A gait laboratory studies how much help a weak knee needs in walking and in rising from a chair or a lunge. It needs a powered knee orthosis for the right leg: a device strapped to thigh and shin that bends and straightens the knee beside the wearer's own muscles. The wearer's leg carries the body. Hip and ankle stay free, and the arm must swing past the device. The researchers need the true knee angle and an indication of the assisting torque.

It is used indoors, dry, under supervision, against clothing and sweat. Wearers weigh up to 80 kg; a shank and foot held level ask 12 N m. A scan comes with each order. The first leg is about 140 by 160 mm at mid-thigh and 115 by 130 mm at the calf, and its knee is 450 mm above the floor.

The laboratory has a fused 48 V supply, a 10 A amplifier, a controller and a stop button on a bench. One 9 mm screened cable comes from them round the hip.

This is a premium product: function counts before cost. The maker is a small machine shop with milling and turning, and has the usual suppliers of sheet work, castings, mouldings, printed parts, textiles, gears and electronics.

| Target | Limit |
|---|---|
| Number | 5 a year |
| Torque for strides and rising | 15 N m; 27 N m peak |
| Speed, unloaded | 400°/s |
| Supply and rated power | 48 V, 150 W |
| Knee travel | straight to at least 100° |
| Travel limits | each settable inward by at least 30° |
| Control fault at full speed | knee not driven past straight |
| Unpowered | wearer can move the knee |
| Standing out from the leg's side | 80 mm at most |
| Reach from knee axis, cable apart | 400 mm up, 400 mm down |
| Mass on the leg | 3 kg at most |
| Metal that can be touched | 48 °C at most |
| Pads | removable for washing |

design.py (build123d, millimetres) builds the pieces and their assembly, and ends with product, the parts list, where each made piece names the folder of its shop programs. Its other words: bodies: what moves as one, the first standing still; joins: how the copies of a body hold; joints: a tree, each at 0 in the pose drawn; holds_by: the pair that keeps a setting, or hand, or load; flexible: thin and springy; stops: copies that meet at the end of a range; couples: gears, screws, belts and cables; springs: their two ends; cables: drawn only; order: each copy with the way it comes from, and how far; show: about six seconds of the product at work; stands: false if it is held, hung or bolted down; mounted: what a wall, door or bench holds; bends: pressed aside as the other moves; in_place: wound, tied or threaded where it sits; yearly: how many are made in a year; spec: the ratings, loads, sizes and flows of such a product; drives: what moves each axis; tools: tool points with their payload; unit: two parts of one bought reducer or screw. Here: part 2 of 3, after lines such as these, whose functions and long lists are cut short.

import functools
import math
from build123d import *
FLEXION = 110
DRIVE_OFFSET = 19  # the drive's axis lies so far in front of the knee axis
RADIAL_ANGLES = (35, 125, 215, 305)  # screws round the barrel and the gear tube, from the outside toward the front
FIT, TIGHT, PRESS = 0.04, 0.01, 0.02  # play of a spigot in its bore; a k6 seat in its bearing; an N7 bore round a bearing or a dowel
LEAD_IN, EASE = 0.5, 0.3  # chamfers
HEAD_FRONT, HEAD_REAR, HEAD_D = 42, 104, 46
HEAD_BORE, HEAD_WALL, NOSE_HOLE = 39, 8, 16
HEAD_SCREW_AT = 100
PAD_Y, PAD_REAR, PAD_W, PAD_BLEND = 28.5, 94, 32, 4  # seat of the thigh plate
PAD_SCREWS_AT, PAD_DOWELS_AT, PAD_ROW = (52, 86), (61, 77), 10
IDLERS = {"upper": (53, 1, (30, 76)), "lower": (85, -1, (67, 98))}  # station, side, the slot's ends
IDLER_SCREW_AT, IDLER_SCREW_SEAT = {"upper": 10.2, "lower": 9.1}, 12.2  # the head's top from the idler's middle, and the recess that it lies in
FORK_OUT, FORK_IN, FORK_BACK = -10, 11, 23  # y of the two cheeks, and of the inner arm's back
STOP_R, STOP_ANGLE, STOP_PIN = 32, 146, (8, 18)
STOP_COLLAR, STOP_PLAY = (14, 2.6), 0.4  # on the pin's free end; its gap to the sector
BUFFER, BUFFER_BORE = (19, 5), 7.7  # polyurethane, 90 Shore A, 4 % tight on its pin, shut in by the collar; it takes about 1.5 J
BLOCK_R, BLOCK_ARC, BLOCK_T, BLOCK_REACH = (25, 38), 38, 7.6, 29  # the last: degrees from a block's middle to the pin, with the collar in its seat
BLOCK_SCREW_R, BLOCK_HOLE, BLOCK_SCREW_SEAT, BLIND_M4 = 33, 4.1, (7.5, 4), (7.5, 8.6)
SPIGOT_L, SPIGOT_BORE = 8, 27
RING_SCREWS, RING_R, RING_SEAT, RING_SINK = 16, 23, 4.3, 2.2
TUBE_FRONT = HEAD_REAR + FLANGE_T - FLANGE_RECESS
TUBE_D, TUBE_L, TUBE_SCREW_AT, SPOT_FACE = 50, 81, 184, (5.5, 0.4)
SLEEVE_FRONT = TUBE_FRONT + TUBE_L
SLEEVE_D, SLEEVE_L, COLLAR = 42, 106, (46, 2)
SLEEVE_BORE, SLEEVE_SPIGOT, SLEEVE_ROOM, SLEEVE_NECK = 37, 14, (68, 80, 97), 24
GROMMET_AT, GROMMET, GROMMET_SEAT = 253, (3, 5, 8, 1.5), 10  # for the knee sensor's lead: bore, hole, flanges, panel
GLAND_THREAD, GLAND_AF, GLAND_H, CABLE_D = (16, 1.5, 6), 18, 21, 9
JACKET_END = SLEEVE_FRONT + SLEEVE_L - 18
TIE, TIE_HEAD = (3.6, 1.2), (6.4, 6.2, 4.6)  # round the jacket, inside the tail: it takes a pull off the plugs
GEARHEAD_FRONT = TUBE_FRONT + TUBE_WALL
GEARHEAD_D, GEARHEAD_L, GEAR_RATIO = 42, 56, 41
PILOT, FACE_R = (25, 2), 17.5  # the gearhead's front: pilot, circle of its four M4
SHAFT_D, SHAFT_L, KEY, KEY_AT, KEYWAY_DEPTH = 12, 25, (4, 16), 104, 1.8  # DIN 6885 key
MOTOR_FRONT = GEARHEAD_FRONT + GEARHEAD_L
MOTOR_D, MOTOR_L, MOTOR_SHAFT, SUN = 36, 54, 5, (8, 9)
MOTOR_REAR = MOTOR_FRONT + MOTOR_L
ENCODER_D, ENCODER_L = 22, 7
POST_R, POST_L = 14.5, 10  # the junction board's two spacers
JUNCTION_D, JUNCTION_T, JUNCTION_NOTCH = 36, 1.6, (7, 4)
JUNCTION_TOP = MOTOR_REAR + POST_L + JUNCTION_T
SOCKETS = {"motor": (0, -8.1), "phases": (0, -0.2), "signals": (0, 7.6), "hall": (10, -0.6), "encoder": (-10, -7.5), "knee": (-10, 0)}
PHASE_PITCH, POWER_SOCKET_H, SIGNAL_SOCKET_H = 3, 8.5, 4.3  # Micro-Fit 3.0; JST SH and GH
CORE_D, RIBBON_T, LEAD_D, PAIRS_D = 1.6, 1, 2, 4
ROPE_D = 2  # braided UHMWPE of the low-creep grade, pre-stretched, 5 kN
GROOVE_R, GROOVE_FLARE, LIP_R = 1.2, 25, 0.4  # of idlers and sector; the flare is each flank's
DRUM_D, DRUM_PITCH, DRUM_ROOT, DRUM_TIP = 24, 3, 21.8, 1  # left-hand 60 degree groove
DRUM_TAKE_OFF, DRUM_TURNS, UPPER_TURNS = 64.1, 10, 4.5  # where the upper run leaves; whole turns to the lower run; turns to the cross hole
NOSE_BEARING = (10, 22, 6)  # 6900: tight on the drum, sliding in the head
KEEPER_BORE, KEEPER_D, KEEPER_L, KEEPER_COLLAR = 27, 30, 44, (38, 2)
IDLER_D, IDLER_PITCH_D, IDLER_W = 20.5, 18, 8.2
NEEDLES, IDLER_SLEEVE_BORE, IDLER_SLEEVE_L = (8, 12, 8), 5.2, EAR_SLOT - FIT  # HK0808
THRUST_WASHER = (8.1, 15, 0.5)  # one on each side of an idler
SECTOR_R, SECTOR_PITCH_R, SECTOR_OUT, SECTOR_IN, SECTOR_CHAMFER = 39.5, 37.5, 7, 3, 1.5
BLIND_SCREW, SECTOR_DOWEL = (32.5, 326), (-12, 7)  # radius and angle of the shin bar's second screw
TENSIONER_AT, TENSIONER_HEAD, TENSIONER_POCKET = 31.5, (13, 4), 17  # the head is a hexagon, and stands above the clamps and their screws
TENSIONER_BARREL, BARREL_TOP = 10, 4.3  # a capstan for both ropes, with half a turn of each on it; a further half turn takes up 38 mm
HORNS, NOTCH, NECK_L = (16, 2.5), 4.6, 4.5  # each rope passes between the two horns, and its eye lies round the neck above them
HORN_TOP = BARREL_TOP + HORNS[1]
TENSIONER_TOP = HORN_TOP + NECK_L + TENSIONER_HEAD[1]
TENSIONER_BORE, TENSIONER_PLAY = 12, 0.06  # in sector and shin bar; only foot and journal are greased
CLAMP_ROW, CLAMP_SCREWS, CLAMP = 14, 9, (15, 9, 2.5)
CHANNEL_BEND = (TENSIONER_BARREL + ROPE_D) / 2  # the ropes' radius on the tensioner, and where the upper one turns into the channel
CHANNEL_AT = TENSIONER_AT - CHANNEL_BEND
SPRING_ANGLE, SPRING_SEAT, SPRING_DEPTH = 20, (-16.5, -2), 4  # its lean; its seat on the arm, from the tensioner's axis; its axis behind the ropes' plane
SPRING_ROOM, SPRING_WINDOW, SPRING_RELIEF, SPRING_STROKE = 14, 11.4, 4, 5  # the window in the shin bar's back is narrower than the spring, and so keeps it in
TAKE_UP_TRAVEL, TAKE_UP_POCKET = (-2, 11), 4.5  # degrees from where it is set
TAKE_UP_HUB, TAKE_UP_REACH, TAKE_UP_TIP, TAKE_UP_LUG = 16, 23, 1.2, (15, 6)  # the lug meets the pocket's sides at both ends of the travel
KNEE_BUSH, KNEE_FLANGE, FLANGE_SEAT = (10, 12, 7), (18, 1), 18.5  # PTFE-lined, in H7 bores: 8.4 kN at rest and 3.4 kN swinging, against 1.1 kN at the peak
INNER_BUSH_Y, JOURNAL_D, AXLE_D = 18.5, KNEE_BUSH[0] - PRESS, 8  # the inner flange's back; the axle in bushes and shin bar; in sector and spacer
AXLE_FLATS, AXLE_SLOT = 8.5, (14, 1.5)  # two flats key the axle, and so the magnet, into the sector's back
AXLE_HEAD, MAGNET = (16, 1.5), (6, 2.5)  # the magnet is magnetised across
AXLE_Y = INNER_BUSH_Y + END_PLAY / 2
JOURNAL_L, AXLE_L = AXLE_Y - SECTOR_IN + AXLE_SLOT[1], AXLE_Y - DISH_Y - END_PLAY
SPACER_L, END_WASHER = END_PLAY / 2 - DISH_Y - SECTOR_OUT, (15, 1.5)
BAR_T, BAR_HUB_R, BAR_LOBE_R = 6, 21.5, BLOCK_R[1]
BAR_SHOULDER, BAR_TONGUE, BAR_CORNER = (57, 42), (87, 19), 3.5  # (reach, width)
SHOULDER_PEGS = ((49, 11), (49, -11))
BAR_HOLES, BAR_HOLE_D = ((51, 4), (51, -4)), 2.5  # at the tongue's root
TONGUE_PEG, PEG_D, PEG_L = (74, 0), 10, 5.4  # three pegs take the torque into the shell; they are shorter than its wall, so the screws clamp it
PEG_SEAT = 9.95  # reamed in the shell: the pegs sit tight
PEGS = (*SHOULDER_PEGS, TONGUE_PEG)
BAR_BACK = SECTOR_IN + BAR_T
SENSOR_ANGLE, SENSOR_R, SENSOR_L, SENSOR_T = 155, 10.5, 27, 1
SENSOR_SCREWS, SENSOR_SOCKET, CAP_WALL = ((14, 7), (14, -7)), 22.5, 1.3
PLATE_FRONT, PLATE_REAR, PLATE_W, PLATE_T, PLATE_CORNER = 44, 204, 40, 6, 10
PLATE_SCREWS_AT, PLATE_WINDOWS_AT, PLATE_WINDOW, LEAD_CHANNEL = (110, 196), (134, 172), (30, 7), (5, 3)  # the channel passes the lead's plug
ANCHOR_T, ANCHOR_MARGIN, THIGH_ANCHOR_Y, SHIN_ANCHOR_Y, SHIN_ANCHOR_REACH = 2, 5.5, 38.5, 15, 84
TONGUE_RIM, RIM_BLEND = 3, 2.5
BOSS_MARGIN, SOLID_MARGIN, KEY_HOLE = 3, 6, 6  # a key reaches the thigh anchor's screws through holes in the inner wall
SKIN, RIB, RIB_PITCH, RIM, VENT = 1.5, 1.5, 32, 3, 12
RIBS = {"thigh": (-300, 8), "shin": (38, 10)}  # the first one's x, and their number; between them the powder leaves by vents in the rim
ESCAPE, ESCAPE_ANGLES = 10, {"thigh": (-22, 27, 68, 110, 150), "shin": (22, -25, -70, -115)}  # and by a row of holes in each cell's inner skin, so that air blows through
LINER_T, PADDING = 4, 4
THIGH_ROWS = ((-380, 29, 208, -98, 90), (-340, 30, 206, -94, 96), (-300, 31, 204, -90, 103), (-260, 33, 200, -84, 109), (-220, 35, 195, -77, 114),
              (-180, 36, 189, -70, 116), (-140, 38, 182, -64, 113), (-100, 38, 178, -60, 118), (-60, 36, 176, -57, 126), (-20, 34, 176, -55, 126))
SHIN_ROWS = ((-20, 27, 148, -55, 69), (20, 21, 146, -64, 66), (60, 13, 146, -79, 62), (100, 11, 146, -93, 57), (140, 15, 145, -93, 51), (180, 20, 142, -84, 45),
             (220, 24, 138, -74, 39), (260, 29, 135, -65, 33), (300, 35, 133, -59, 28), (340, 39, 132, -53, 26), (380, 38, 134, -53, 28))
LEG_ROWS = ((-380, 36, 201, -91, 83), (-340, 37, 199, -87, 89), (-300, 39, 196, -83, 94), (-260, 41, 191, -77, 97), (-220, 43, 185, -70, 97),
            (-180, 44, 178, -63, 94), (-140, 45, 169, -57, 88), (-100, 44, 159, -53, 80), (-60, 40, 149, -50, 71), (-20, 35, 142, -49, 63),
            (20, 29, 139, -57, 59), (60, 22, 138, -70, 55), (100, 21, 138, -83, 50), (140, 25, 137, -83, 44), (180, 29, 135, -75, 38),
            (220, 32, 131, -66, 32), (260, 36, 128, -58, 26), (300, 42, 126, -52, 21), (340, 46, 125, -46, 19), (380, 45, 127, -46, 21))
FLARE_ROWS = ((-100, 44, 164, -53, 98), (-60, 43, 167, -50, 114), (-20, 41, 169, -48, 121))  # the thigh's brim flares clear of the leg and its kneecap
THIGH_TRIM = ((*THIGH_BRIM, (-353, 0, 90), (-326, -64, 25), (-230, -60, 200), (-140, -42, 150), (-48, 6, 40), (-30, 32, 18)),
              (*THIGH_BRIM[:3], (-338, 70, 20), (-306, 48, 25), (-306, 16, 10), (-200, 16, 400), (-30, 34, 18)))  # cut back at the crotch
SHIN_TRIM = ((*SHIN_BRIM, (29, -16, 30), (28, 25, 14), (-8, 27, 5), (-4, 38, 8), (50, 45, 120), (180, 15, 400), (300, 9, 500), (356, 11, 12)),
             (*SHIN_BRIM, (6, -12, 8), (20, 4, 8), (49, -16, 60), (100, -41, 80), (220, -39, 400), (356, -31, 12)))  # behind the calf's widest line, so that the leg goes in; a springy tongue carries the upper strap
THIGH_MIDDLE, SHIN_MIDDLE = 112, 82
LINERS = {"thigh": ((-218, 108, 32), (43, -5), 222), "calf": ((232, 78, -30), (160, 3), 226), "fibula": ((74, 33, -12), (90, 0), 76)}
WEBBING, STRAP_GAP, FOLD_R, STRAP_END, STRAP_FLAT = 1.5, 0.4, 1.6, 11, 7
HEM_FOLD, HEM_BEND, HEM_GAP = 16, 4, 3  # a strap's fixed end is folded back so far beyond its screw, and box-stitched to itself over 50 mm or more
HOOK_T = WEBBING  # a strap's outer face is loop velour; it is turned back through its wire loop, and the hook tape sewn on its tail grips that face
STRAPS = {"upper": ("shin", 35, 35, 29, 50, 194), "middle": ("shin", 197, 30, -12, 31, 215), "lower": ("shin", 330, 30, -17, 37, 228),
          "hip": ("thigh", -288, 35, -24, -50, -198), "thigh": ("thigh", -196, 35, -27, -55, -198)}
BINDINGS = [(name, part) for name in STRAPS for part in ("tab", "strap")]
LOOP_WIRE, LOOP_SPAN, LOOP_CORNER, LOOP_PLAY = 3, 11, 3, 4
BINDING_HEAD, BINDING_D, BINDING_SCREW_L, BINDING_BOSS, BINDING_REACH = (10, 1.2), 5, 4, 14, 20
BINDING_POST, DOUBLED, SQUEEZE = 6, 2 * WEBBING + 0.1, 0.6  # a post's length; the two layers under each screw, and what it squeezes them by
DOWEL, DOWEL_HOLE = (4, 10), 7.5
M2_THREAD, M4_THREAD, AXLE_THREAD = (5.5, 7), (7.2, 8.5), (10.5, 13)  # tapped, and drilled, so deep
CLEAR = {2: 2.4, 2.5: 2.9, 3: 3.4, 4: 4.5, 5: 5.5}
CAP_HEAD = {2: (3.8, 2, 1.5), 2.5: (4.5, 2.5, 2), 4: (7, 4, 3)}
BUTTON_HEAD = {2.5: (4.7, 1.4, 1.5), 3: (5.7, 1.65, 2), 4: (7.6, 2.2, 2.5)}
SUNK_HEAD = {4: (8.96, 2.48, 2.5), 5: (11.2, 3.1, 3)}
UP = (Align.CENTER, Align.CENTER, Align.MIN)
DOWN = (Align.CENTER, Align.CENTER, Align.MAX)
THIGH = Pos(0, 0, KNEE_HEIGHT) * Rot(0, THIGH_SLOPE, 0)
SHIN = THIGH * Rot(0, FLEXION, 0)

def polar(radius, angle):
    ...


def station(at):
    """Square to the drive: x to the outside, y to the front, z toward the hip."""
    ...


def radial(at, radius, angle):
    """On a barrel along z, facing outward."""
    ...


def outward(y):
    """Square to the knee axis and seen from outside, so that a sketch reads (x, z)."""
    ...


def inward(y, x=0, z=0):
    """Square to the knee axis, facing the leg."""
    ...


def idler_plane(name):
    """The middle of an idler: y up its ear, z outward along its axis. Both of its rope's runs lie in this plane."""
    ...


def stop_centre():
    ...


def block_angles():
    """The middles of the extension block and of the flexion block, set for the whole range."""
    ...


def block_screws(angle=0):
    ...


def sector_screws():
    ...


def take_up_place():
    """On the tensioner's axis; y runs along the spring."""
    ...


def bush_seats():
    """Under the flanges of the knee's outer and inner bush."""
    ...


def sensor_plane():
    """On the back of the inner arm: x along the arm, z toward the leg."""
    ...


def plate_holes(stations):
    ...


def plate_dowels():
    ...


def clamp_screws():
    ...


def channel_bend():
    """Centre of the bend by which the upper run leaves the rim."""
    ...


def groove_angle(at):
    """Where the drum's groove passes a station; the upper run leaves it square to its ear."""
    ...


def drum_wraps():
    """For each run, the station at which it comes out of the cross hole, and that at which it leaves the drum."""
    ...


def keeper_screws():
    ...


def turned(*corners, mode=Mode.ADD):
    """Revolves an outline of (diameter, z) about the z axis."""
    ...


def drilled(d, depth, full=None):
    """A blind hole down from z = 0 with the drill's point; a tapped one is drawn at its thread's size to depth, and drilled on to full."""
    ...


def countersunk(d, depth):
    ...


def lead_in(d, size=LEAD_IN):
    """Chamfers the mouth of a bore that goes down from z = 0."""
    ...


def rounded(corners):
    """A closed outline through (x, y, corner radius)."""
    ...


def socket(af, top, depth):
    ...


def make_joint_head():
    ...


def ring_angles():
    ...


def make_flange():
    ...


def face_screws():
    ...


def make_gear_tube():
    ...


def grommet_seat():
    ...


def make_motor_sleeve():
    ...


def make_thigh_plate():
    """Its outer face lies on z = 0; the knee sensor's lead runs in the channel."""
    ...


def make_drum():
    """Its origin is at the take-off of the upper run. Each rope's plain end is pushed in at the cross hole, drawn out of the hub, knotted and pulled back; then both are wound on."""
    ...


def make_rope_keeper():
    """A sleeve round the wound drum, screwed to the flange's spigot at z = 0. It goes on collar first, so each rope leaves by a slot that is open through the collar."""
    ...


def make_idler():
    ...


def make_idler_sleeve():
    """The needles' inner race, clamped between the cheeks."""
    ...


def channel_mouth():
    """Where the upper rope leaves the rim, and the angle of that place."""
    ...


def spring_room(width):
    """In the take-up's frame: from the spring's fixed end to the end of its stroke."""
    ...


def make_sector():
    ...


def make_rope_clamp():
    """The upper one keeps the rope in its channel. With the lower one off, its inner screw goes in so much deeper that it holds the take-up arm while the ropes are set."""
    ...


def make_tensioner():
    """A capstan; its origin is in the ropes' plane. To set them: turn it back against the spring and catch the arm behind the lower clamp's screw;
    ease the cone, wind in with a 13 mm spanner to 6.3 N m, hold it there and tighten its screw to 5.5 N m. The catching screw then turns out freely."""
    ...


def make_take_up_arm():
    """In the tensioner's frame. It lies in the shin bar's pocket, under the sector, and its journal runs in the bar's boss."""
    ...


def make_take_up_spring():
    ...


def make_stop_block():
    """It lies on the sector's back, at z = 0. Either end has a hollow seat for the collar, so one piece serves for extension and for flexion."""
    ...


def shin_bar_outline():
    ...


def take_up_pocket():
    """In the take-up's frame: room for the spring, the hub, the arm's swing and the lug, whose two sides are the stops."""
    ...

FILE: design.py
@functools.cache
def make_shin_bar():
    """Its outer face, on which the sector sits, lies on z = 0."""
    with BuildPart() as bar:
        with BuildSketch():
            add(shin_bar_outline())
            Circle(KNEE_BUSH[0] / 2, mode=Mode.SUBTRACT)
            with Locations(SECTOR_DOWEL):
                Circle((DOWEL[0] + PRESS) / 2, mode=Mode.SUBTRACT)
            with Locations(*BAR_HOLES):
                Circle(BAR_HOLE_D / 2, mode=Mode.SUBTRACT)
        extrude(amount=-BAR_T)
        with Locations(*[Pos(at.X, at.Y, -BAR_T) * Rot(180, 0, 0) for at in sector_screws()]):
            add(countersunk(4, BAR_T), mode=Mode.SUBTRACT)
        with Locations(*[(*at, -BAR_T) for at in PEGS]):
            Cylinder(PEG_D / 2, PEG_L, align=DOWN)
        with Locations((TENSIONER_AT, 0, -BAR_T)):  # boss for the take-up arm's journal
            Cylinder(TAKE_UP_HUB / 2, PEG_L, align=DOWN)
        chamfer(bar.edges().group_by(Axis.Z)[0], LEAD_IN)
        with Locations(*SHOULDER_PEGS):
            Cylinder(2, BAR_T + PEG_L, align=DOWN, mode=Mode.SUBTRACT)
        with Locations(Pos(*TONGUE_PEG, -BAR_T - PEG_L) * Rot(180, 0, 0)):
            add(drilled(4, *M4_THREAD), mode=Mode.SUBTRACT)
        with BuildSketch():
            add(take_up_place() * take_up_pocket())
        extrude(amount=-TAKE_UP_POCKET, mode=Mode.SUBTRACT)
        with BuildSketch():
            add(take_up_place() * spring_room(SPRING_WINDOW))
        extrude(amount=-BAR_T, mode=Mode.SUBTRACT)
        with Locations((TENSIONER_AT, 0, -TAKE_UP_POCKET)):
            Cylinder(TENSIONER_BORE / 2, BAR_T + PEG_L, align=DOWN, mode=Mode.SUBTRACT)
        with Locations(Pos(0, 0, -BAR_T) * Rot(180, 0, 0)):
            lead_in(KNEE_BUSH[0], EASE)
    return bar.part


def make_knee_axle():
    """From the underside of its head toward the outside; the sensor's magnet sits in the head."""
    d, length, pocket = AXLE_D - TIGHT, AXLE_L, MAGNET[1] - AXLE_HEAD[1]
    with BuildPart() as axle:
        turned((0, pocket), (MAGNET[0] + 0.1, pocket), (MAGNET[0] + 0.1, -AXLE_HEAD[1]), (AXLE_HEAD[0], -AXLE_HEAD[1]), (AXLE_HEAD[0], 0),
               (JOURNAL_D, 0), (JOURNAL_D, JOURNAL_L - EASE), (JOURNAL_D - 2 * EASE, JOURNAL_L), (d, JOURNAL_L), (d, length - LEAD_IN), (d - 2 * LEAD_IN, length), (0, length))
        with Locations(*[(side * (AXLE_FLATS + AXLE_D) / 2, 0, JOURNAL_L) for side in (1, -1)]):
            Box(AXLE_D, JOURNAL_D, AXLE_SLOT[1] + EASE, align=DOWN, mode=Mode.SUBTRACT)
        with Locations((0, 0, length)):
            add(drilled(4, *AXLE_THREAD), mode=Mode.SUBTRACT)
    return axle.part


def ring(bore, outside, length):
    with BuildPart() as part:
        Cylinder(outside / 2, length, align=UP)
        Cylinder(bore / 2, length, align=UP, mode=Mode.SUBTRACT)
    return part.part


def make_axle_spacer():
    """The outer journal: it slides over the axle's end, through the bush, and is clamped on the sector's face."""
    with BuildPart() as spacer:
        Cylinder(JOURNAL_D / 2, SPACER_L, align=UP)
        chamfer(spacer.edges().sort_by(Axis.Z)[0], EASE)
        Cylinder(AXLE_D / 2, SPACER_L, align=UP, mode=Mode.SUBTRACT)
    return spacer.part


def make_end_washer():
    """It bridges the axle's end, clamps the spacer, and runs on the outer bush's flange."""
    return ring(CLEAR[4], *END_WASHER)


def make_stop_buffer():
    return ring(BUFFER_BORE, *BUFFER)


def make_stop_collar():
    """Pressed on the stop pin's free end."""
    d, thick = STOP_COLLAR
    with BuildPart() as collar:
        add(ring(STOP_PIN[0] - PRESS, d, thick))
        with Locations((0, 0, thick)):
            lead_in(STOP_PIN[0] - PRESS, EASE)
    return collar.part


# ---------------------------------------------------------------- boards
def sensor_outline(grow=0):
    with BuildSketch() as outline:
        Circle(SENSOR_R + grow)
        Rectangle(SENSOR_L + grow, 2 * (SENSOR_R + grow), align=(Align.MIN, Align.CENTER))
        fillet(outline.vertices().group_by(Axis.X)[-1], 2 + grow)
    return outline.sketch


def make_sensor_board():
    """The angle chip hangs under it, over the magnet; the socket is on top."""
    with BuildPart() as board:
        with BuildSketch():
            add(sensor_outline())
            with Locations(*SENSOR_SCREWS):
                Circle(1.1, mode=Mode.SUBTRACT)
        extrude(amount=SENSOR_T)
    return board.part


def make_sensor_cap():
    height = PAD_Y - FORK_BACK + 0.5
    with BuildPart() as cap:
        extrude(sensor_outline(0.4 + CAP_WALL), amount=height)
        chamfer(cap.edges().group_by(Axis.Z)[-1], 0.8)
        extrude(sensor_outline(0.4), amount=height - CAP_WALL, mode=Mode.SUBTRACT)
        with Locations(*[(x, y, SENSOR_T) for x, y in SENSOR_SCREWS]):
            Cylinder(3.2, height - SENSOR_T - 1, align=UP)
            Cylinder(CLEAR[2] / 2, height, align=UP, mode=Mode.SUBTRACT)
        with Locations(*[(x, y, height) for x, y in SENSOR_SCREWS]):
            Cylinder(RING_SEAT / 2, CAP_HEAD[2][1], align=DOWN, mode=Mode.SUBTRACT)
        with Locations((SENSOR_L, 0, 0)):
            Box(6, 7, height - CAP_WALL, align=UP, mode=Mode.SUBTRACT)  # way out for the lead
    return cap.part


def board_posts():
    return [polar(POST_R, a) for a in (90, 270)]


def make_junction_board():
    """The leads of motor, encoder and knee sensor come round through the two notches."""
    with BuildPart() as board:
        with BuildSketch():
            Circle(JUNCTION_D / 2)
            with Locations(*[(side * JUNCTION_D / 2, 0) for side in (1, -1)]):
                RectangleRounded(2 * JUNCTION_NOTCH[1], JUNCTION_NOTCH[0], 1.5, mode=Mode.SUBTRACT)
            with Locations(*board_posts()):
                Circle(1.35, mode=Mode.SUBTRACT)
        extrude(amount=JUNCTION_T)
    return board.part


# ---------------------------------------------------------------- straps
def section(rows, x):
    """(y0, y1, z0, z1) of a shell between two rows."""
    a, b = next(pair for pair in zip(rows, rows[1:]) if pair[0][0] <= x <= pair[1][0])
    return [u + (v - u) * (x - a[0]) / (b[0] - a[0]) for u, v in zip(a[1:], b[1:])]


def on_ellipse(size, angle):
    """Point and outward normal, at an angle from the outside of the leg toward its front."""
    y0, y1, z0, z1 = size
    way = polar(1, angle)
    return Vector((y0 + y1) / 2 - (y1 - y0) / 2 * way.X, (z0 + z1) / 2 + (z1 - z0) / 2 * way.Y), Vector(-way.X / (y1 - y0), way.Y / (z1 - z0)).normalized()


def strap_track(name, angle):
    """Point, outward normal and heading of the line on which a strap's first layer lies: it clears the shell over the strap's whole width."""
    limb, x, width, first, _, last = STRAPS[name]
    rows = SHIN_ROWS if limb == "shin" else THIGH_ROWS
    point, normal = on_ellipse(section(rows, x), angle)
    highest = max(((y0 + y1) * normal.X + (z0 + z1) * normal.Y + math.hypot((y1 - y0) * normal.X, (z1 - z0) * normal.Y)) / 2
                  for y0, y1, z0, z1 in (section(rows, x + k * width / 2) for k in (-1, 0, 1)))
    return point + normal * (highest - point.dot(normal) + STRAP_GAP + WEBBING / 2), normal, normal.rotate(Axis.Z, -math.copysign(90, last - first))


def strap_wheel(name, a, b, flat_a=1, flat_b=1):
    """The largest bend, as (centre, radius), that joins the track's tangents at two angles and leaves them their flats."""
    (p, n, t), (q, m, _) = strap_track(name, a), strap_track(name, b)
    corner = p + t * ((q - p).dot(m) / t.dot(m))
    reach = min((corner - p).length - flat_a, (corner - q).length - flat_b)
    radius = reach / math.tan(math.radians(n.get_angle(m)) / 2)
    return corner - t * reach - n * radius, radius


def loop_bars(name):
    point, normal, heading = strap_track(name, STRAPS[name][4])
    return [point + normal * (FOLD_R + WEBBING / 2) + heading * side * LOOP_SPAN / 2 for side in (-1, 1)]


def belt(wheels):
    """The straight runs, as (from, to), of a band round wheels (centre, radius); a positive radius turns it left."""
    runs = []
    for (a, ra), (b, rb) in zip(wheels, wheels[1:]):
        right = (b - a).normalized().rotate(Axis.Z, -90 - math.degrees(math.asin((rb - ra) / (b - a).length)))
        runs.append((a + right * ra, b + right * rb))
    return runs


def strap_wheels(name, part):
    """The middle line of a "tab" or a "strap": from its screw to the loop, round the wire and back on top of itself; or of the "hook tape" under a strap's tail.

    A strap begins with its hem, which lies on top of it, passes under the screw and is folded under.
    """
    _, _, _, first, loop, last = STRAPS[name]
    turn, layer, fold = -math.copysign(1, last - first), WEBBING + 0.1 + HOOK_T * (part != "tab"), FOLD_R + WEBBING / 2
    if part == "tab":
        point, normal, heading = strap_track(name, first)
        start = point - heading * STRAP_END
        centre, radius = strap_wheel(name, first, loop, STRAP_FLAT, LOOP_SPAN)
        return [(start, 0), (centre, turn * radius), (loop_bars(name)[0], -turn * fold), (centre, -turn * (radius + layer)), (start + normal * layer, 0)]
    angles = [last + (loop - last) * k / 3 for k in range(4)]
    bends = [strap_wheel(name, b, a, (HEM_GAP + 2, 2, LOOP_SPAN)[k], STRAP_FLAT if k == 0 else 2) for k, (a, b) in enumerate(zip(angles, angles[1:]))]
    (point, out, heading), (tail, normal, onward) = strap_track(name, last), strap_track(name, angles[1])
    if part == "hook tape":
        (head, across, _), (centre, radius) = strap_track(name, angles[2]), bends[1]
        return [(head + across * layer / 2, 0), (centre, turn * (radius + layer / 2)), (tail + normal * layer / 2, 0)]
    above, (centre, radius) = DOUBLED - WEBBING, bends[0]
    hem = [(tail + onward * HEM_GAP + normal * above, 0), (centre, turn * (radius + above)),
           (point + heading * STRAP_FLAT + out * (above + HEM_BEND), -turn * HEM_BEND), (point + heading * HEM_FOLD + out * fold, turn * fold)]
    return [*hem, *[(c, -turn * r) for c, r in bends], (loop_bars(name)[1], turn * fold),
            *[(c, turn * (r + layer)) for c, r in bends[:0:-1]], (tail + normal * layer, 0)]


def binding_plane(name, part):
    """On the underside of the webbing at its screw, facing outward, in the limb's frame."""
    point, normal, _ = strap_track(name, STRAPS[name][3 if part == "tab" else 5])
    point -= normal * WEBBING / 2
    return Plane((STRAPS[name][1], point.X, point.Y), x_dir=(1, 0, 0), z_dir=(0, normal.X, normal.Y))


def strap_plane(name):
    return Plane.YZ.offset(STRAPS[name][1])


def webbing(name, part):
    wheels = strap_wheels(name, part)
    runs = belt(wheels)
    with BuildPart() as band:
        with BuildSketch():
            with BuildLine():
                ends = []
                for side in (WEBBING / 2, -WEBBING / 2):
                    edge = [[p + (b - a).normalized().rotate(Axis.Z, 90) * side for p in (a, b)] for a, b in runs]
                    for (a, b), (c, _) in zip(edge, edge[1:]):
                        Line(a, b)
                        TangentArc(b, c, tangent=b - a)
                    Line(*edge[-1])
                    ends.append((edge[0][0], edge[-1][1]))
                for pair in zip(*ends):
                    Line(*pair)
            make_face()
        extrude(amount=STRAPS[name][2] / 2, both=True)
        if (name, part) in BINDINGS:
            with Locations(strap_plane(name).location.inverse() * binding_plane(name, part).location):
                Cylinder(BINDING_D / 2 + 0.1, 6 * WEBBING, mode=Mode.SUBTRACT)
    return band.part


def make_upper_tab():
    return webbing("upper", "tab")


def make_middle_tab():
    return webbing("middle", "tab")


def make_lower_tab():
    return webbing("lower", "tab")


def make_hip_tab():
    return webbing("hip", "tab")


def make_thigh_tab():
    return webbing("thigh", "tab")


def make_upper_strap():
    return webbing("upper", "strap")


def make_middle_strap():
    return webbing("middle", "strap")


def make_lower_strap():
    return webbing("lower", "strap")


def make_hip_strap():
    return webbing("hip", "strap")


def make_thigh_strap():
    return webbing("thigh", "strap")


def make_upper_hook_tape():
    return webbing("upper", "hook tape")


def make_middle_hook_tape():
    return webbing("middle", "hook tape")


def make_lower_hook_tape():
    return webbing("lower", "hook tape")


def make_hip_hook_tape():
    return webbing("hip", "hook tape")


def make_thigh_hook_tape():
    return webbing("thigh", "hook tape")


def loop(width):
    """Bought, and welded shut; its bars lie along x."""
    x, y = (width + LOOP_PLAY) / 2, LOOP_SPAN / 2
    with BuildPart() as wire:
        with BuildLine() as path:
            FilletPolyline((0, -y), (x, -y), (x, y), (0, y), radius=LOOP_CORNER)
        with BuildSketch(Plane((0, -y, 0), z_dir=(1, 0, 0))):
            Circle(LOOP_WIRE / 2)
        sweep(path=path.line)
        mirror(about=Plane.YZ)
    return wire.part


def make_wide_loop():
    return loop(STRAPS["upper"][2])


def make_narrow_loop():
    return loop(STRAPS["middle"][2])


def loop_place(name):
    a, b = loop_bars(name)
    return strap_plane(name).location * Plane((a + b) / 2, x_dir=(0, 0, 1), z_dir=Vector(0, 0, 1).cross(b - a)).location


# ---------------------------------------------------------------- shells
@functools.cache
def limb(rows, inset=0):
    """A body through rows, taken in by inset all round. Its seam lies in the shell's opening."""
    seam = 90 if rows[-1][0] > 0 else -110
    with BuildPart() as model:
        for x, y0, y1, z0, z1 in rows:
            with BuildSketch(Plane.YZ.offset(x)):
                with BuildLine():
                    points = [on_ellipse((y0 + inset, y1 - inset, z0 + inset, z1 - inset), seam + 22.5 * k)[0] for k in range(16)]
                    add(Edge.make_spline(points, periodic=True, parameters=list(range(17))))
                make_face()
        loft()
    return model.part


def inner_rows(of):
    return LEG_ROWS[-len(SHIN_ROWS):] if of == "shin" else LEG_ROWS[:len(THIGH_ROWS) - len(FLARE_ROWS)] + FLARE_ROWS


def across_leg(outlines, middle):
    """Two outlines seen along the knee axis: one drawn out from the leg's middle to its outer side, the other to its inner side."""
    with BuildPart() as both:
        for outline, way in zip(outlines, (-1, 1)):
            with BuildSketch(outward(middle)):
                add(outline)
            extrude(amount=middle + 30, dir=(0, way, 0))
    return both.part


def trim_line(corners, grow=0):
    with BuildSketch() as outline:
        add(rounded(corners))
        if grow:
            offset(amount=grow)
    return outline.sketch


@functools.cache
def trim(sides, middle, grow=0):
    """What lies inside the trim lines."""
    return across_leg([trim_line(corners, grow) for corners in sides], middle)


def cells(of, corners, seat=None, holes=()):
    """The hollows between a shell's skins, seen along the knee axis."""
    first, count = RIBS[of]
    with BuildSketch() as hollows:
        add(trim_line(corners, -RIM))
        with Locations(*[(first + (k - 0.5) * RIB_PITCH, 0) for k in range(count + 1)]):
            Rectangle(VENT, 320)
        add(trim_line(corners, RIM), mode=Mode.INTERSECT)
        with Locations(*[(first + k * RIB_PITCH, 0) for k in range(count)]):
            Rectangle(RIB, 320, mode=Mode.SUBTRACT)
        if seat:
            add(seat, mode=Mode.SUBTRACT)
        for at in holes:
            with Locations(at):
                Circle(KEY_HOLE / 2 + SKIN, mode=Mode.SUBTRACT)
    return hollows.sketch


def binding_seat(name, part):
    """Where a post's head bears: the post ends under the webbing's top, so that the screw squeezes both layers."""
    return binding_plane(name, part).offset(DOUBLED - SQUEEZE - 0.1 - BINDING_POST)


def escapes(of, hollows, middle, screws):
    """On the inner skin, facing into a cell: wherever a row's hole has room between rim, anchor and the straps' screws."""
    (first, count), rows, places = RIBS[of], inner_rows(of), []
    for x in [first + (k - 0.5) * RIB_PITCH for k in range(count + 1)]:
        for angle in ESCAPE_ANGLES[of]:
            (before, _), (point, normal), (after, _) = (on_ellipse(section(rows, x + step), angle) for step in (-1, 0, 1))
            place = Plane((x, point.X, point.Y), z_dir=((before - after).dot(normal) / 2, normal.X, normal.Y))
            round_it = [place.from_local_coords(polar(ESCAPE / 2 + 1, a)) for a in range(0, 360, 45)]
            if (all(any(face.is_inside((p.X, p.Z, 0)) for face in hollows[point.X > middle].faces()) for p in round_it)
                    and all((binding_seat(*at).origin - place.origin).length > BINDING_BOSS + 1 for at in screws)):
                places.append(place)
    return places


def shell(of, rows, sides, middle, boss, seat, holes=()):
    """It is solid round the anchor's seat, round the key's holes across from it, and at the straps' screws."""
    screws = [(name, part) for name, part in BINDINGS if STRAPS[name][0] == of]
    hollows = [cells(of, sides[0], seat), cells(of, sides[1], holes=holes)]
    with BuildPart() as hollow:
        add(limb(rows, SKIN))
        add(limb(inner_rows(of), -SKIN), mode=Mode.SUBTRACT)
        add(across_leg(hollows, middle), mode=Mode.INTERSECT)
        with Locations(*[binding_plane(*at) for at in screws]):
            Cylinder(BINDING_BOSS / 2, BINDING_REACH, align=DOWN, mode=Mode.SUBTRACT)
    with BuildPart() as part:
        add(limb(rows))
        add(boss)
        with Locations(*[binding_plane(*at) for at in screws]):
            Cylinder(BINDING_BOSS / 2, BINDING_POST, align=DOWN)
        add(limb(inner_rows(of)), mode=Mode.SUBTRACT)
        add(trim(sides, middle), mode=Mode.INTERSECT)
        add(hollow.part, mode=Mode.SUBTRACT)
        with Locations(*escapes(of, hollows, middle, screws)):
            Cylinder(ESCAPE / 2, 4 * SKIN, mode=Mode.SUBTRACT)
        with Locations(*[binding_seat(*at) for at in screws]):
            Cylinder(BINDING_D / 2 + 0.2, BINDING_POST, align=UP, mode=Mode.SUBTRACT)
            Cylinder(BINDING_HEAD[0] / 2 + 0.5, BINDING_REACH, align=DOWN, mode=Mode.SUBTRACT)
    return part.part


def thigh_anchor_outline(grow=0):
    front, rear = PLATE_SCREWS_AT
    with BuildSketch() as outline:
        with Locations((-(front + rear) / 2, DRIVE_OFFSET)):
            RectangleRounded(rear - front + 2 * (ANCHOR_MARGIN + grow), 2 * (PAD_ROW + ANCHOR_MARGIN + grow), ANCHOR_MARGIN + grow)
    return outline.sketch


def shin_anchor_outline(grow=0):
    (x, z), margin = SHOULDER_PEGS[0], ANCHOR_MARGIN + grow
    with BuildSketch() as outline:
        with Locations((x, 0)):
            Rectangle(2 * margin, 2 * (z + margin))
            Rectangle(SHIN_ANCHOR_REACH - x + grow, BAR_TONGUE[1] + 2 * grow, align=(Align.MIN, Align.CENTER))
        fillet(outline.vertices(), 2)
    return outline.sketch


def anchor(outline, holes):
    with BuildPart() as plate:
        with BuildSketch():
            add(outline)
            with Locations(*holes):
                Circle(CLEAR[4] / 2, mode=Mode.SUBTRACT)
        extrude(amount=-ANCHOR_T)
    return plate.part


def make_thigh_anchor():
    return anchor(thigh_anchor_outline(), plate_holes(PLATE_SCREWS_AT))


def make_shin_anchor():
    return anchor(shin_anchor_outline(), PEGS)


@functools.cache
def make_thigh_shell():
    with BuildPart() as boss:
        with BuildSketch(outward(PAD_Y + PLATE_T)):
            add(thigh_anchor_outline(BOSS_MARGIN))
        extrude(amount=-20)
    with BuildPart() as part:
        add(shell("thigh", THIGH_ROWS, THIGH_TRIM, THIGH_MIDDLE, boss.part, thigh_anchor_outline(SOLID_MARGIN), plate_holes(PLATE_SCREWS_AT)))
        with BuildSketch(outward(THIGH_ANCHOR_Y)):
            add(thigh_anchor_outline(0.4))
        extrude(amount=-20, mode=Mode.SUBTRACT)
        with Locations(*[inward(THIGH_ANCHOR_Y, *at) for at in plate_holes(PLATE_SCREWS_AT)]):
            Cylinder(CLEAR[4] / 2, 10, align=DOWN, mode=Mode.SUBTRACT)
            Cylinder(KEY_HOLE / 2, 2 * THIGH_MIDDLE, align=UP, mode=Mode.SUBTRACT)
    return part.part


@functools.cache
def make_shin_shell():
    reach, width = BAR_TONGUE
    with BuildPart() as boss:
        with BuildSketch(outward(BAR_BACK - TONGUE_RIM)):  # a rounded rim about the tongue
            with Locations((BAR_SHOULDER[0] + BAR_CORNER + 1, 0)):
                Rectangle(reach - BAR_SHOULDER[0] + 1, width + 8, align=(Align.MIN, Align.CENTER))
            fillet(vertices().group_by(Axis.X)[-1], 9)
        extrude(amount=-20)
        fillet(boss.edges().group_by(Axis.Y)[0].sort_by(Axis.X)[1:], RIM_BLEND)
        with BuildSketch(outward(BAR_BACK)):
            add(shin_anchor_outline(BOSS_MARGIN))
        extrude(amount=-20)
        with BuildSketch(outward(BAR_BACK)):
            RectangleRounded(2 * reach + 0.6, width + 0.6, BAR_CORNER)
        extrude(amount=TONGUE_RIM, mode=Mode.SUBTRACT)
    with BuildPart() as part:
        add(shell("shin", SHIN_ROWS, SHIN_TRIM, SHIN_MIDDLE, boss.part, shin_anchor_outline(SOLID_MARGIN)))
        with BuildSketch(outward(SHIN_ANCHOR_Y)):
            add(shin_anchor_outline(0.4))
        extrude(amount=-25, mode=Mode.SUBTRACT)
        with Locations(*[inward(SHIN_ANCHOR_Y, *at) for at in PEGS]):
            Cylinder(PEG_SEAT / 2, 10, align=DOWN, mode=Mode.SUBTRACT)
    return part.part


def edge_padding(of, rows, sides, middle):
    """A strip of foam rubber with a loop backing, and the hook tape that holds it along the whole rim; it shuts the vents."""
    with BuildPart() as strip:
        add(limb(rows, 0.5))
        add(limb(inner_rows(of), 1), mode=Mode.SUBTRACT)
        add(trim(sides, middle, PADDING), mode=Mode.INTERSECT)
        add(trim(sides, middle), mode=Mode.SUBTRACT)
    return strip.part


def make_thigh_edge_padding():
    return edge_padding("thigh", THIGH_ROWS, THIGH_TRIM, THIGH_MIDDLE)


def make_shin_edge_padding():
    return edge_padding("shin", SHIN_ROWS, SHIN_TRIM, SHIN_MIDDLE)


def liner_place(name):
    centre, (roll, pitch), _ = LINERS[name]
    return Pos(*centre) * Rot(0, pitch, 0) * Rot(roll, 0, 0)


def leg_under(name, depth):
    """The leg model at a depth under the shell's inside, in a liner's frame."""
    return limb(inner_rows("thigh" if name == "thigh" else "shin"), depth).moved(liner_place(name).inverse())


def liner(name):
    with BuildPart() as pad:
        add(leg_under(name, 0.1))
        add(leg_under(name, 0.1 + LINER_T), mode=Mode.SUBTRACT)
        Box(LINERS[name][2], 300, 150, align=UP, mode=Mode.INTERSECT)
    return pad.part


def make_thigh_liner():
    return liner("thigh")


def make_calf_liner():
    return liner("calf")


def make_fibula_pad():
    return liner("fibula")


# ---------------------------------------------------------------- bought parts
def make_gearhead_housing():
    with BuildPart() as housing:
        turned((SHAFT_D + 0.1, -PILOT[1]), (PILOT[0] - FIT, -PILOT[1]), (PILOT[0] - FIT, 0), (GEARHEAD_D, 0), (GEARHEAD_D, GEARHEAD_L), (SUN[0] + 2, GEARHEAD_L),
               (SUN[0] + 2, GEARHEAD_L - 4), (GEARHEAD_D - 7, GEARHEAD_L - 4), (GEARHEAD_D - 7, 14), (SHAFT_D + 0.1, 14))
        with Locations(*face_screws()):
            Cylinder(2, 9, align=UP, mode=Mode.SUBTRACT)
    return housing.part


def make_gearhead_output():
    """Shaft and planet carriers."""
    with BuildPart() as output:
        turned((0, -SHAFT_L), (SHAFT_D - 1, -SHAFT_L), (SHAFT_D - 0.01, LEAD_IN - SHAFT_L), (SHAFT_D - 0.01, 14.1), (GEARHEAD_D - 8, 14.1), (GEARHEAD_D - 8, GEARHEAD_L - 4.1),
               (SUN[0] + 1, GEARHEAD_L - 4.1), (SUN[0] + 1, GEARHEAD_L - SUN[1] - 5), (0, GEARHEAD_L - SUN[1] - 5))
        with BuildSketch(radial(KEY_AT - GEARHEAD_FRONT, SHAFT_D / 2 - 2.5, 0)):
            SlotOverall(KEY[1], KEY[0])
        extrude(amount=KEY[0], mode=Mode.SUBTRACT)
    return output.part


def make_motor_stator():
    with BuildPart() as stator:
        turned((MOTOR_SHAFT + 0.1, 0), (MOTOR_D, 0), (MOTOR_D, MOTOR_L), (MOTOR_SHAFT + 0.1, MOTOR_L), (MOTOR_SHAFT + 0.1, MOTOR_L - 8), (18, MOTOR_L - 8), (18, 6), (MOTOR_SHAFT + 0.1, 6))
        with Locations(*[at + Vector(0, 0, MOTOR_L) for at in board_posts()]):
            Cylinder(1.25, 6, align=DOWN, mode=Mode.SUBTRACT)
    return stator.part


def make_motor_rotor():
    """Sun pinion, magnets and the encoder's disc on one shaft."""
    with BuildPart() as rotor:
        turned((0, -4 - SUN[1]), (SUN[0], -4 - SUN[1]), (SUN[0], -4), (MOTOR_SHAFT, -4), (MOTOR_SHAFT, 6.1), (17, 6.1), (17, MOTOR_L - 8.1), (MOTOR_SHAFT, MOTOR_L - 8.1),
               (MOTOR_SHAFT, MOTOR_L + 3), (ENCODER_D - 6, MOTOR_L + 3), (ENCODER_D - 6, MOTOR_L + 5), (0, MOTOR_L + 5))
    return rotor.part

def make_motor_encoder():
    with BuildPart() as encoder:
        turned((ENCODER_D - 4, 0), (ENCODER_D, 0), (ENCODER_D, ENCODER_L), (0, ENCODER_L), (0, 6), (ENCODER_D - 4, 6))
    return encoder.part


def make_key():
    with BuildPart() as key:
        with BuildSketch():
            SlotOverall(KEY[1], KEY[0])
        extrude(amount=KEY[0])
    return key.part


def make_cable_gland():
    d, _, length = GLAND_THREAD
    with BuildPart() as gland:
        turned((0, -length), (d, -length), (d, 0), (d - 1, 0), (d - 1, 8), (GLAND_AF - 0.5, 8), (GLAND_AF - 0.5, GLAND_H - 4), (CABLE_D + 5, GLAND_H - 1), (CABLE_D + 2, GLAND_H), (0, GLAND_H))
        for z, height in ((0, 5), (8, 7)):  # body and dome nut
            with BuildSketch(Plane.XY.offset(z)):
                RegularPolygon(GLAND_AF / 2, 6, major_radius=False)
            extrude(amount=height)
        Cylinder(CABLE_D / 2, 3 * GLAND_H, mode=Mode.SUBTRACT)
    return gland.part


def make_grommet():
    """Its outer flange stands on z = 0; the flanges are as thick as the panel."""
    bore, hole, flange, panel = GROMMET
    with BuildPart() as grommet:
        with Locations((0, 0, panel / 2), (0, 0, -1.5 * panel)):
            Cylinder(flange / 2, panel)
        fillet(grommet.edges().filter_by(GeomType.CIRCLE), 0.4 * panel)
        Cylinder(hole / 2, panel, align=DOWN)
        Cylinder(bore / 2, 4 * panel, mode=Mode.SUBTRACT)
    return grommet.part


def make_cable_tie():
    """Drawn shut round the cable, whose axis is z."""
    (width, thick), (length, across, high), r = TIE, TIE_HEAD, CABLE_D / 2
    with BuildPart() as tie:
        with Locations((r + thick / 2, r + high / 2)):
            Box(length, high, across)
        fillet(tie.edges(), thick)
        Cylinder(r + thick, width)
        Box(r + thick, r + thick, width, align=(Align.MIN, Align.MIN, Align.CENTER))
        Cylinder(r, across, mode=Mode.SUBTRACT)
    return tie.part


def make_knee_bush():
    """Its flange's underside is at z = 0."""
    (bore, outside, length), (flange, wall) = KNEE_BUSH, KNEE_FLANGE
    with BuildPart() as bush:
        turned((bore, wall), (flange, wall), (flange, 0), (outside, 0), (outside, wall - length + 0.6), (outside - 0.4, wall - length), (bore, wall - length))
        fillet(bush.edges().filter_by(GeomType.CIRCLE).group_by(Axis.Z)[-1].sort_by(SortBy.RADIUS)[0], 0.9 * wall)
    return bush.part


def ball_track(size, play):
    """The ring that a deep-groove bearing's balls sweep."""
    bore, outside, width = size
    return Pos(0, 0, width / 2) * Torus((bore + outside) / 4, 0.15 * (outside - bore) + play, mode=Mode.PRIVATE)


def inner_ring(size):
    bore, outside, width = size
    with BuildPart() as inner:
        add(ring(bore, bore + 0.32 * (outside - bore), width))
        add(ball_track(size, FIT), mode=Mode.SUBTRACT)
    return inner.part


def outer_ring(size):
    """With its balls and seals."""
    bore, outside, width = size
    inside, land = bore + 0.32 * (outside - bore) + 0.1, outside - 0.3 * (outside - bore)
    with BuildPart() as outer:
        turned((inside, 0.3), (land, 0.3), (land, 0), (outside, 0), (outside, width), (land, width), (land, width - 0.3), (inside, width - 0.3))
        add(ball_track(size, 0))
    return outer.part


def make_needle_cup():
    bore, outside, width = NEEDLES
    with BuildPart() as cup:
        Cylinder(outside / 2, width)
        Cylinder(outside / 2 - 0.5, width - 1, mode=Mode.SUBTRACT)
        Cylinder(bore / 2 + 0.3, width, mode=Mode.SUBTRACT)
    return cup.part


def make_needles():
    bore, outside, width = NEEDLES
    with BuildPart() as cage:
        Cylinder(bore / 2 + 1.1, width - 1.2)
        Cylinder(bore / 2 + 0.45, width, mode=Mode.SUBTRACT)
        with PolarLocations(bore / 2 + 0.75, 15):
            Cylinder(0.74, width - 2.2)
    return cage.part


def pin(d, length):
    with BuildPart() as part:
        Cylinder(d / 2, length, align=UP)
        chamfer(part.edges().filter_by(GeomType.CIRCLE), 0.2)
    return part.part


def cap_screw(d, length):
    across, high, key = CAP_HEAD[d]
    with BuildPart() as screw:
        turned((0, -length), (d, -length), (d, 0), (across, 0), (across, high), (0, high))
        socket(key, high, high / 2)
    return screw.part


def button_screw(d, length, head=None):
    across, high, key = head or BUTTON_HEAD[d]
    with BuildPart() as screw:
        with BuildSketch(Plane.XZ):
            with BuildLine():
                Polyline((0.62 * key, high), (0, high), (0, -length), (d / 2, -length), (d / 2, 0), (across / 2, 0), (across / 2, 0.3))
                RadiusArc((across / 2, 0.3), (0.62 * key, high), -across * 0.7)
            make_face()
        revolve(axis=Axis.Z)
        socket(key, high, 0.6 * high)
    return screw.part


def sunk_screw(d, length):
    across, high, key = SUNK_HEAD[d]
    with BuildPart() as screw:
        turned((0, -length), (d, -length), (d, -high), (across, 0), (0, 0))
        socket(key, 0, 0.7 * high)
    return screw.part


def binding_post(length):
    (across, high), d = BINDING_HEAD, BINDING_D
    with BuildPart() as post:
        turned((0, -high), (across, -high), (across, 0), (d, 0), (d, length), (4, length), (4, -0.6), (0, -0.6))
    return post.part


def limb_frame(name):
    return SHIN if STRAPS[name][0] == "shin" else THIGH


def on_drive(at):
    return THIGH * station(at).location


def on_sector(x, y, out):
    return SHIN * outward(0).location * Pos(x, y, out)


# ---------------------------------------------------------------- ropes and leads
def spot(body, frame, point, heading):
    """A cable's point and heading, given in a frame."""
    at = (frame * Pos(*point)).position
    return [body, [round(v, 2) for v in at], [round(v, 3) for v in ((frame * Pos(Vector(*point) + Vector(*heading).normalized())).position - at)]]


def rope_span(name):
    """The straight from an idler to the sector, as (x, z) in the thigh's frame."""
    side, centre = IDLERS[name][1], idler_plane(name).origin
    return belt([(Vector(centre.X, centre.Z), -side * IDLER_PITCH_D / 2), (Vector(0, 0), -side * SECTOR_PITCH_R)])[0]


def rope_run(name):
    """One rope, from its knot inside the drum round the drum and the idler to the sector, half round the tensioner, between its horns and round its neck."""
    side, drive, idler, face = IDLERS[name][1], on_drive(0), THIGH * idler_plane(name).location, on_sector(0, 0, 0)
    hole, leaves = drum_wraps()[name]
    steps = round(6 * abs(leaves - hole) / DRUM_PITCH)
    way = [spot("drum", drive, polar(ROPE_D, groove_angle(hole)) + Vector(0, 0, hole + side * DRUM_PITCH / 4), polar(1, groove_angle(hole)))]
    for k in range(1, steps + 1):
        at = hole + (leaves - hole) * k / steps
        way.append(spot("thigh", drive, polar(DRUM_D / 2, groove_angle(at)) + Vector(0, 0, at), polar(math.pi * DRUM_D, groove_angle(at) + side * 90) - Vector(0, 0, side * DRUM_PITCH)))
    leave = rope_span(name)[1]
    meets = math.degrees(math.atan2(leave.Y, leave.X))
    way += [spot("thigh", idler, polar(IDLER_PITCH_D / 2, a), polar(1, a - side * 90)) for a in (90 + side * 90, 90 + side * 45, meets if side > 0 else meets + 180)]
    way.append(spot("thigh", THIGH * outward(0).location, leave, polar(1, meets - side * 90)))
    if side > 0:
        way.append(spot("thigh", THIGH * outward(0).location, polar(SECTOR_PITCH_R, meets - FLEXION / 2), polar(1, meets - FLEXION / 2 - 90)))
        way += [spot("shin", face, polar(SECTOR_PITCH_R, a), polar(1, a - 90)) for a in (meets, channel_mouth()[1])]
        way += [spot("shin", face, (CHANNEL_AT, y), (0, -1, 0)) for y in (channel_bend().Y, 0)]
    notch, under, eye = 270 + side * 90, BARREL_TOP - GROOVE_R, HORN_TOP + NECK_L / 2 + side * NECK_L / 4
    turns = [(-120, under / 2, 1, 0), (-45, under, 1, 0), (0, BARREL_TOP + HORNS[1] / 2, 0, 1), *[(a, eye, 1, 0) for a in range(45, 360, 90)], (350, HORN_TOP, 0, -1), (350, under, 0, -1)]
    return way + [spot("take-up", face, polar(CHANNEL_BEND, notch + a) + Vector(TENSIONER_AT, 0, z), polar(on, notch + a + 90) + Vector(0, 0, up)) for a, z, on, up in turns]


def hairpin(start, end, height):
    """From the motor's back through a notch of the junction board, over and down into a socket."""
    a, b = Vector(*start), Vector(*end)
    top = JUNCTION_TOP + height
    return [spot("thigh", on_drive(at), p, way) for at, p, way in (
        (MOTOR_REAR, a, (0, 0, 1)), (top, a, (0, 0, 1)), (top + (b - a).length / 2, (a + b) / 2, b - a), (top, b, (0, 0, -1)))]


def pole(name, k):
    return Vector(*SOCKETS[name]) + Vector(k * PHASE_PITCH, 0)


def encoder_lead():
    notch = Vector(1.5 - JUNCTION_D / 2 + RIBBON_T, -2)
    return [spot("thigh", on_drive(MOTOR_REAR + 2), notch.normalized() * ENCODER_D / 2, notch), *hairpin(notch, SOCKETS["encoder"], SIGNAL_SOCKET_H)[1:]]


def sensor_lead():
    """From under the cap along the thigh plate's channel, through the grommet to the junction board."""
    y, bend, sensor = PAD_Y + LEAD_CHANNEL[1] / 2, 3 * LEAD_D + 0.5, THIGH * sensor_plane().location
    x, down = SOCKETS["knee"][0], JUNCTION_TOP + SIGNAL_SOCKET_H
    return [*[spot("thigh", sensor, (along, 0, SENSOR_T + 1.5), (1, 0, 0)) for along in (SENSOR_SOCKET + 2.5, SENSOR_L + 2)],
            *[spot("thigh", on_drive(at), (across, 0, 0), way) for at, across, way in (
                (HEAD_FRONT + 1, -y, (0, 0, 1)), (PLATE_REAR, -y, (0, 0, 1)), (GROMMET_AT - bend, -y, (0, 0, 1)), (GROMMET_AT, bend - y, (1, 0, 0)),
                (GROMMET_AT, x - bend, (1, 0, 0)), (GROMMET_AT - bend, x, (0, 0, -1)), (down, x, (0, 0, -1)))]]


def core(start, end, height):
    """From the end of the jacket, inside the sleeve's tail, to a socket."""
    return [spot("thigh", on_drive(at), p, (0, 0, -1)) for at, p in ((JACKET_END, start), (JUNCTION_TOP + height, end))]


FLIP = Rot(180, 0, 0)

if __name__ == "__main__":
    idlers = [THIGH * idler_plane(name).location for name in IDLERS]
    binding_tops = [limb_frame(name) * binding_plane(name, part).offset(DOUBLED - SQUEEZE).location for name, part in BINDINGS]
    stop = THIGH * inward(SECTOR_IN, stop_centre().X, stop_centre().Y).location
    sensor = THIGH * sensor_plane().location
    idler, idler_sleeve, needle_cup, needles, clamp = make_idler(), make_idler_sleeve(), make_needle_cup(), make_needles(), make_rope_clamp()
    knee_bush, thrust_washer = make_knee_bush(), ring(*THRUST_WASHER)
    wide_loop, narrow_loop, binding_screw = make_wide_loop(), make_narrow_loop(), button_screw(4, BINDING_SCREW_L, (*BINDING_HEAD, 2.5))
    post, stop_block, stop_screw, take_up = binding_post(BINDING_POST), make_stop_block(), cap_screw(4, 10), on_sector(0, 0, 0) * take_up_place()
    cap_screw_m2, clamp_screw, board_screw, board_spacer, dowel = cap_screw(2, 8), button_screw(3, 12), cap_screw(2.5, 16), ring(2.7, 5, POST_L), pin(*DOWEL)
    sleeve_screw, button_m4x8, button_m4x12 = button_screw(2.5, 6), button_screw(4, 8), button_screw(4, 12)
    sunk_m4x12, sunk_m4x14, sunk_m5x20 = sunk_screw(4, 12), sunk_screw(4, 14), sunk_screw(5, 20)
    assembly = Compound(children=[
        THIGH * make_joint_head(),  # Joint head-1
        on_drive(HEAD_REAR) * make_flange(),  # Flange-1
        on_drive(TUBE_FRONT) * make_gear_tube(),  # Gear tube-1
        on_drive(SLEEVE_FRONT) * make_motor_sleeve(),  # Motor sleeve-1
        on_drive(SLEEVE_FRONT + SLEEVE_L) * make_cable_gland(),  # Cable gland-1
        on_drive(SLEEVE_FRONT + SLEEVE_ROOM[2] - TIE_HEAD[1] / 2) * make_cable_tie(),  # Cable tie-1
        on_drive(SLEEVE_FRONT) * grommet_seat().location * make_grommet(),  # Grommet-1
        on_drive(GEARHEAD_FRONT) * make_gearhead_housing(),  # Gearhead housing-1
        on_drive(GEARHEAD_FRONT) * make_gearhead_output(),  # Gearhead output-1
        on_drive(MOTOR_FRONT) * make_motor_stator(),  # Motor stator-1
        on_drive(MOTOR_FRONT) * make_motor_rotor(),  # Motor rotor-1
        on_drive(MOTOR_REAR) * make_motor_encoder(),  # Motor encoder-1
        on_drive(MOTOR_REAR + POST_L) * make_junction_board(),  # Junction board-1
        *[on_drive(MOTOR_REAR) * Pos(at) * board_spacer for at in board_posts()],  # Board spacer
        *[on_drive(JUNCTION_TOP) * Pos(at) * board_screw for at in board_posts()],  # Board screw
        *[on_drive(TUBE_FRONT) * Pos(at) * FLIP * sunk_m4x14 for at in face_screws()],  # Gearhead screw
        *[on_drive(HEAD_REAR + RING_SINK) * Pos(polar(RING_R, a)) * FLIP * cap_screw_m2 for a in ring_angles()],  # Flange screw
        *[on_drive(HEAD_SCREW_AT) * radial(0, HEAD_D / 2, a).location * button_m4x8 for a in RADIAL_ANGLES],  # Head screw
        *[on_drive(TUBE_SCREW_AT) * radial(0, TUBE_D / 2 - SPOT_FACE[1], a).location * sleeve_screw for a in RADIAL_ANGLES],  # Sleeve screw
        on_drive(DRUM_TAKE_OFF) * make_drum(),  # Drum-1
        on_drive(KEY_AT) * radial(0, SHAFT_D / 2 - 2.5, 0).location * make_key(),  # Key-1
        on_drive(HEAD_REAR - SPIGOT_L) * make_rope_keeper(),  # Rope keeper-1
        *[on_drive(HEAD_REAR - SPIGOT_L - KEEPER_COLLAR[1]) * Pos(at) * FLIP * cap_screw_m2 for at in keeper_screws()],  # Keeper screw
        on_drive(HEAD_FRONT + HEAD_WALL - NOSE_BEARING[2]) * outer_ring(NOSE_BEARING),  # Nose bearing outer-1
        on_drive(HEAD_FRONT + HEAD_WALL - NOSE_BEARING[2]) * inner_ring(NOSE_BEARING),  # Nose bearing inner-1
        *[at * idler for at in idlers],  # Idler
        *[at * needle_cup for at in idlers],  # Needle cup
        *[at * needles for at in idlers],  # Needles
        *[at * idler_sleeve for at in idlers],  # Idler sleeve
        *[at * Pos(0, 0, z) * thrust_washer for at in idlers for z in (IDLER_SLEEVE_L / 2 - THRUST_WASHER[2], -IDLER_SLEEVE_L / 2)],  # Thrust washer
        *[at * Pos(0, 0, top) * sunk_m5x20 for at, top in zip(idlers, IDLER_SCREW_AT.values())],  # Idler screw
        stop * Pos(0, 0, STOP_PLAY) * pin(STOP_PIN[0] + TIGHT, STOP_PIN[1]),  # Stop pin-1
        stop * Pos(0, 0, STOP_PLAY) * make_stop_collar(),  # Stop collar-1
        stop * Pos(0, 0, FORK_IN - SECTOR_IN - BUFFER[1]) * make_stop_buffer(),  # Stop buffer-1
        on_sector(0, 0, 0) * make_sector(),  # Sector-1
        on_sector(0, 0, -SECTOR_IN) * make_shin_bar(),  # Shin bar-1
        on_sector(*SECTOR_DOWEL, -SECTOR_IN - 5) * dowel,  # Sector dowel-1
        *[on_sector(at.X, at.Y, -BAR_BACK) * FLIP * sunk_m4x12 for at in sector_screws()],  # Sector screw
        *[on_sector(0, 0, -SECTOR_IN) * Rot(0, 0, angle) * stop_block for angle in block_angles()],  # Stop block
        *[on_sector(at.X, at.Y, BLOCK_SCREW_SEAT[1] - SECTOR_IN - BLOCK_T) * FLIP * stop_screw for angle in block_angles() for at in block_screws(angle)],  # Stop screw
        take_up * make_take_up_arm(),  # Take-up arm-1
        take_up * Pos(*SPRING_SEAT, -SPRING_DEPTH) * Rot(-90, 0, 0) * make_take_up_spring(),  # Take-up spring-1
        on_sector(TENSIONER_AT, 0, 0) * make_tensioner(),  # Tensioner-1
        on_sector(TENSIONER_AT, 0, TENSIONER_TOP) * sunk_screw(5, 30),  # Tensioner screw-1
        *[on_sector(CHANNEL_AT, side * CLAMP_ROW, SECTOR_OUT) * clamp for side in (1, -1)],  # Rope clamp
        *[on_sector(*at, SECTOR_OUT + CLAMP[2]) * clamp_screw for at in clamp_screws()],  # Clamp screw
        *[THIGH * at.location * knee_bush for at in bush_seats()],  # Knee bush
        on_sector(0, 0, SECTOR_OUT) * make_axle_spacer(),  # Axle spacer-1
        on_sector(0, 0, -AXLE_Y) * make_knee_axle(),  # Knee axle-1
        on_sector(0, 0, -AXLE_Y - AXLE_HEAD[1]) * pin(*MAGNET),  # Sensor magnet-1
        on_sector(0, 0, SECTOR_OUT + SPACER_L) * make_end_washer(),  # End washer-1
        on_sector(0, 0, SECTOR_OUT + SPACER_L + END_WASHER[1]) * button_screw(4, 10),  # Axle screw-1
        sensor * make_sensor_board(),  # Sensor board-1
        sensor * make_sensor_cap(),  # Sensor cap-1
        *[sensor * Pos(*at, PAD_Y - FORK_BACK + 0.5 - CAP_HEAD[2][1]) * cap_screw_m2 for at in SENSOR_SCREWS],  # Sensor screw
        THIGH * outward(PAD_Y).location * make_thigh_plate(),  # Thigh plate-1
        *[THIGH * inward(PAD_Y - 6, *at).location * dowel for at in plate_dowels()],  # Plate dowel
        *[THIGH * inward(PAD_Y + PLATE_T, *at).location * sunk_m4x12 for at in plate_holes(PAD_SCREWS_AT)],  # Plate screw
        THIGH * make_thigh_shell(),  # Thigh shell-1
        THIGH * outward(THIGH_ANCHOR_Y).location * make_thigh_anchor(),  # Thigh anchor-1
        *[THIGH * inward(THIGH_ANCHOR_Y + ANCHOR_T, *at).location * button_m4x12 for at in plate_holes(PLATE_SCREWS_AT)],  # Thigh screw
        THIGH * make_thigh_edge_padding(),  # Thigh edge padding-1
        THIGH * liner_place("thigh") * make_thigh_liner(),  # Thigh liner-1
        SHIN * make_shin_shell(),  # Shin shell-1
        SHIN * outward(SHIN_ANCHOR_Y).location * make_shin_anchor(),  # Shin anchor-1
        *[SHIN * inward(SHIN_ANCHOR_Y + ANCHOR_T, *at).location * button_m4x8 for at in PEGS],  # Shin screw
        SHIN * make_shin_edge_padding(),  # Shin edge padding-1
        SHIN * liner_place("calf") * make_calf_liner(),  # Calf liner-1
        SHIN * liner_place("fibula") * make_fibula_pad(),  # Fibula pad-1
        SHIN * strap_plane("upper").location * make_upper_tab(),  # Upper tab-1
        SHIN * strap_plane("upper").location * make_upper_strap(),  # Upper strap-1
        SHIN * strap_plane("middle").location * make_middle_tab(),  # Middle tab-1
        SHIN * strap_plane("middle").location * make_middle_strap(),  # Middle strap-1
        SHIN * strap_plane("lower").location * make_lower_tab(),  # Lower tab-1
        SHIN * strap_plane("lower").location * make_lower_strap(),  # Lower strap-1
        THIGH * strap_plane("hip").location * make_hip_tab(),  # Hip tab-1
        THIGH * strap_plane("hip").location * make_hip_strap(),  # Hip strap-1
        THIGH * strap_plane("thigh").location * make_thigh_tab(),  # Thigh tab-1
        THIGH * strap_plane("thigh").location * make_thigh_strap(),  # Thigh strap-1
        SHIN * strap_plane("upper").location * make_upper_hook_tape(),  # Upper hook tape-1
        SHIN * strap_plane("middle").location * make_middle_hook_tape(),  # Middle hook tape-1
        SHIN * strap_plane("lower").location * make_lower_hook_tape(),  # Lower hook tape-1
        THIGH * strap_plane("hip").location * make_hip_hook_tape(),  # Hip hook tape-1
        THIGH * strap_plane("thigh").location * make_thigh_hook_tape(),  # Thigh hook tape-1
        *[limb_frame(name) * loop_place(name) * wide_loop for name in ("upper", "hip", "thigh")],  # Wide loop
        *[SHIN * loop_place(name) * narrow_loop for name in ("middle", "lower")],  # Narrow loop
        *[limb_frame(name) * binding_seat(name, "tab").location * post for name in STRAPS],  # Tab post
        *[limb_frame(name) * binding_seat(name, "strap").location * post for name in STRAPS],  # Strap post
        *[at * binding_screw for at in binding_tops[:6]],  # Binding screw
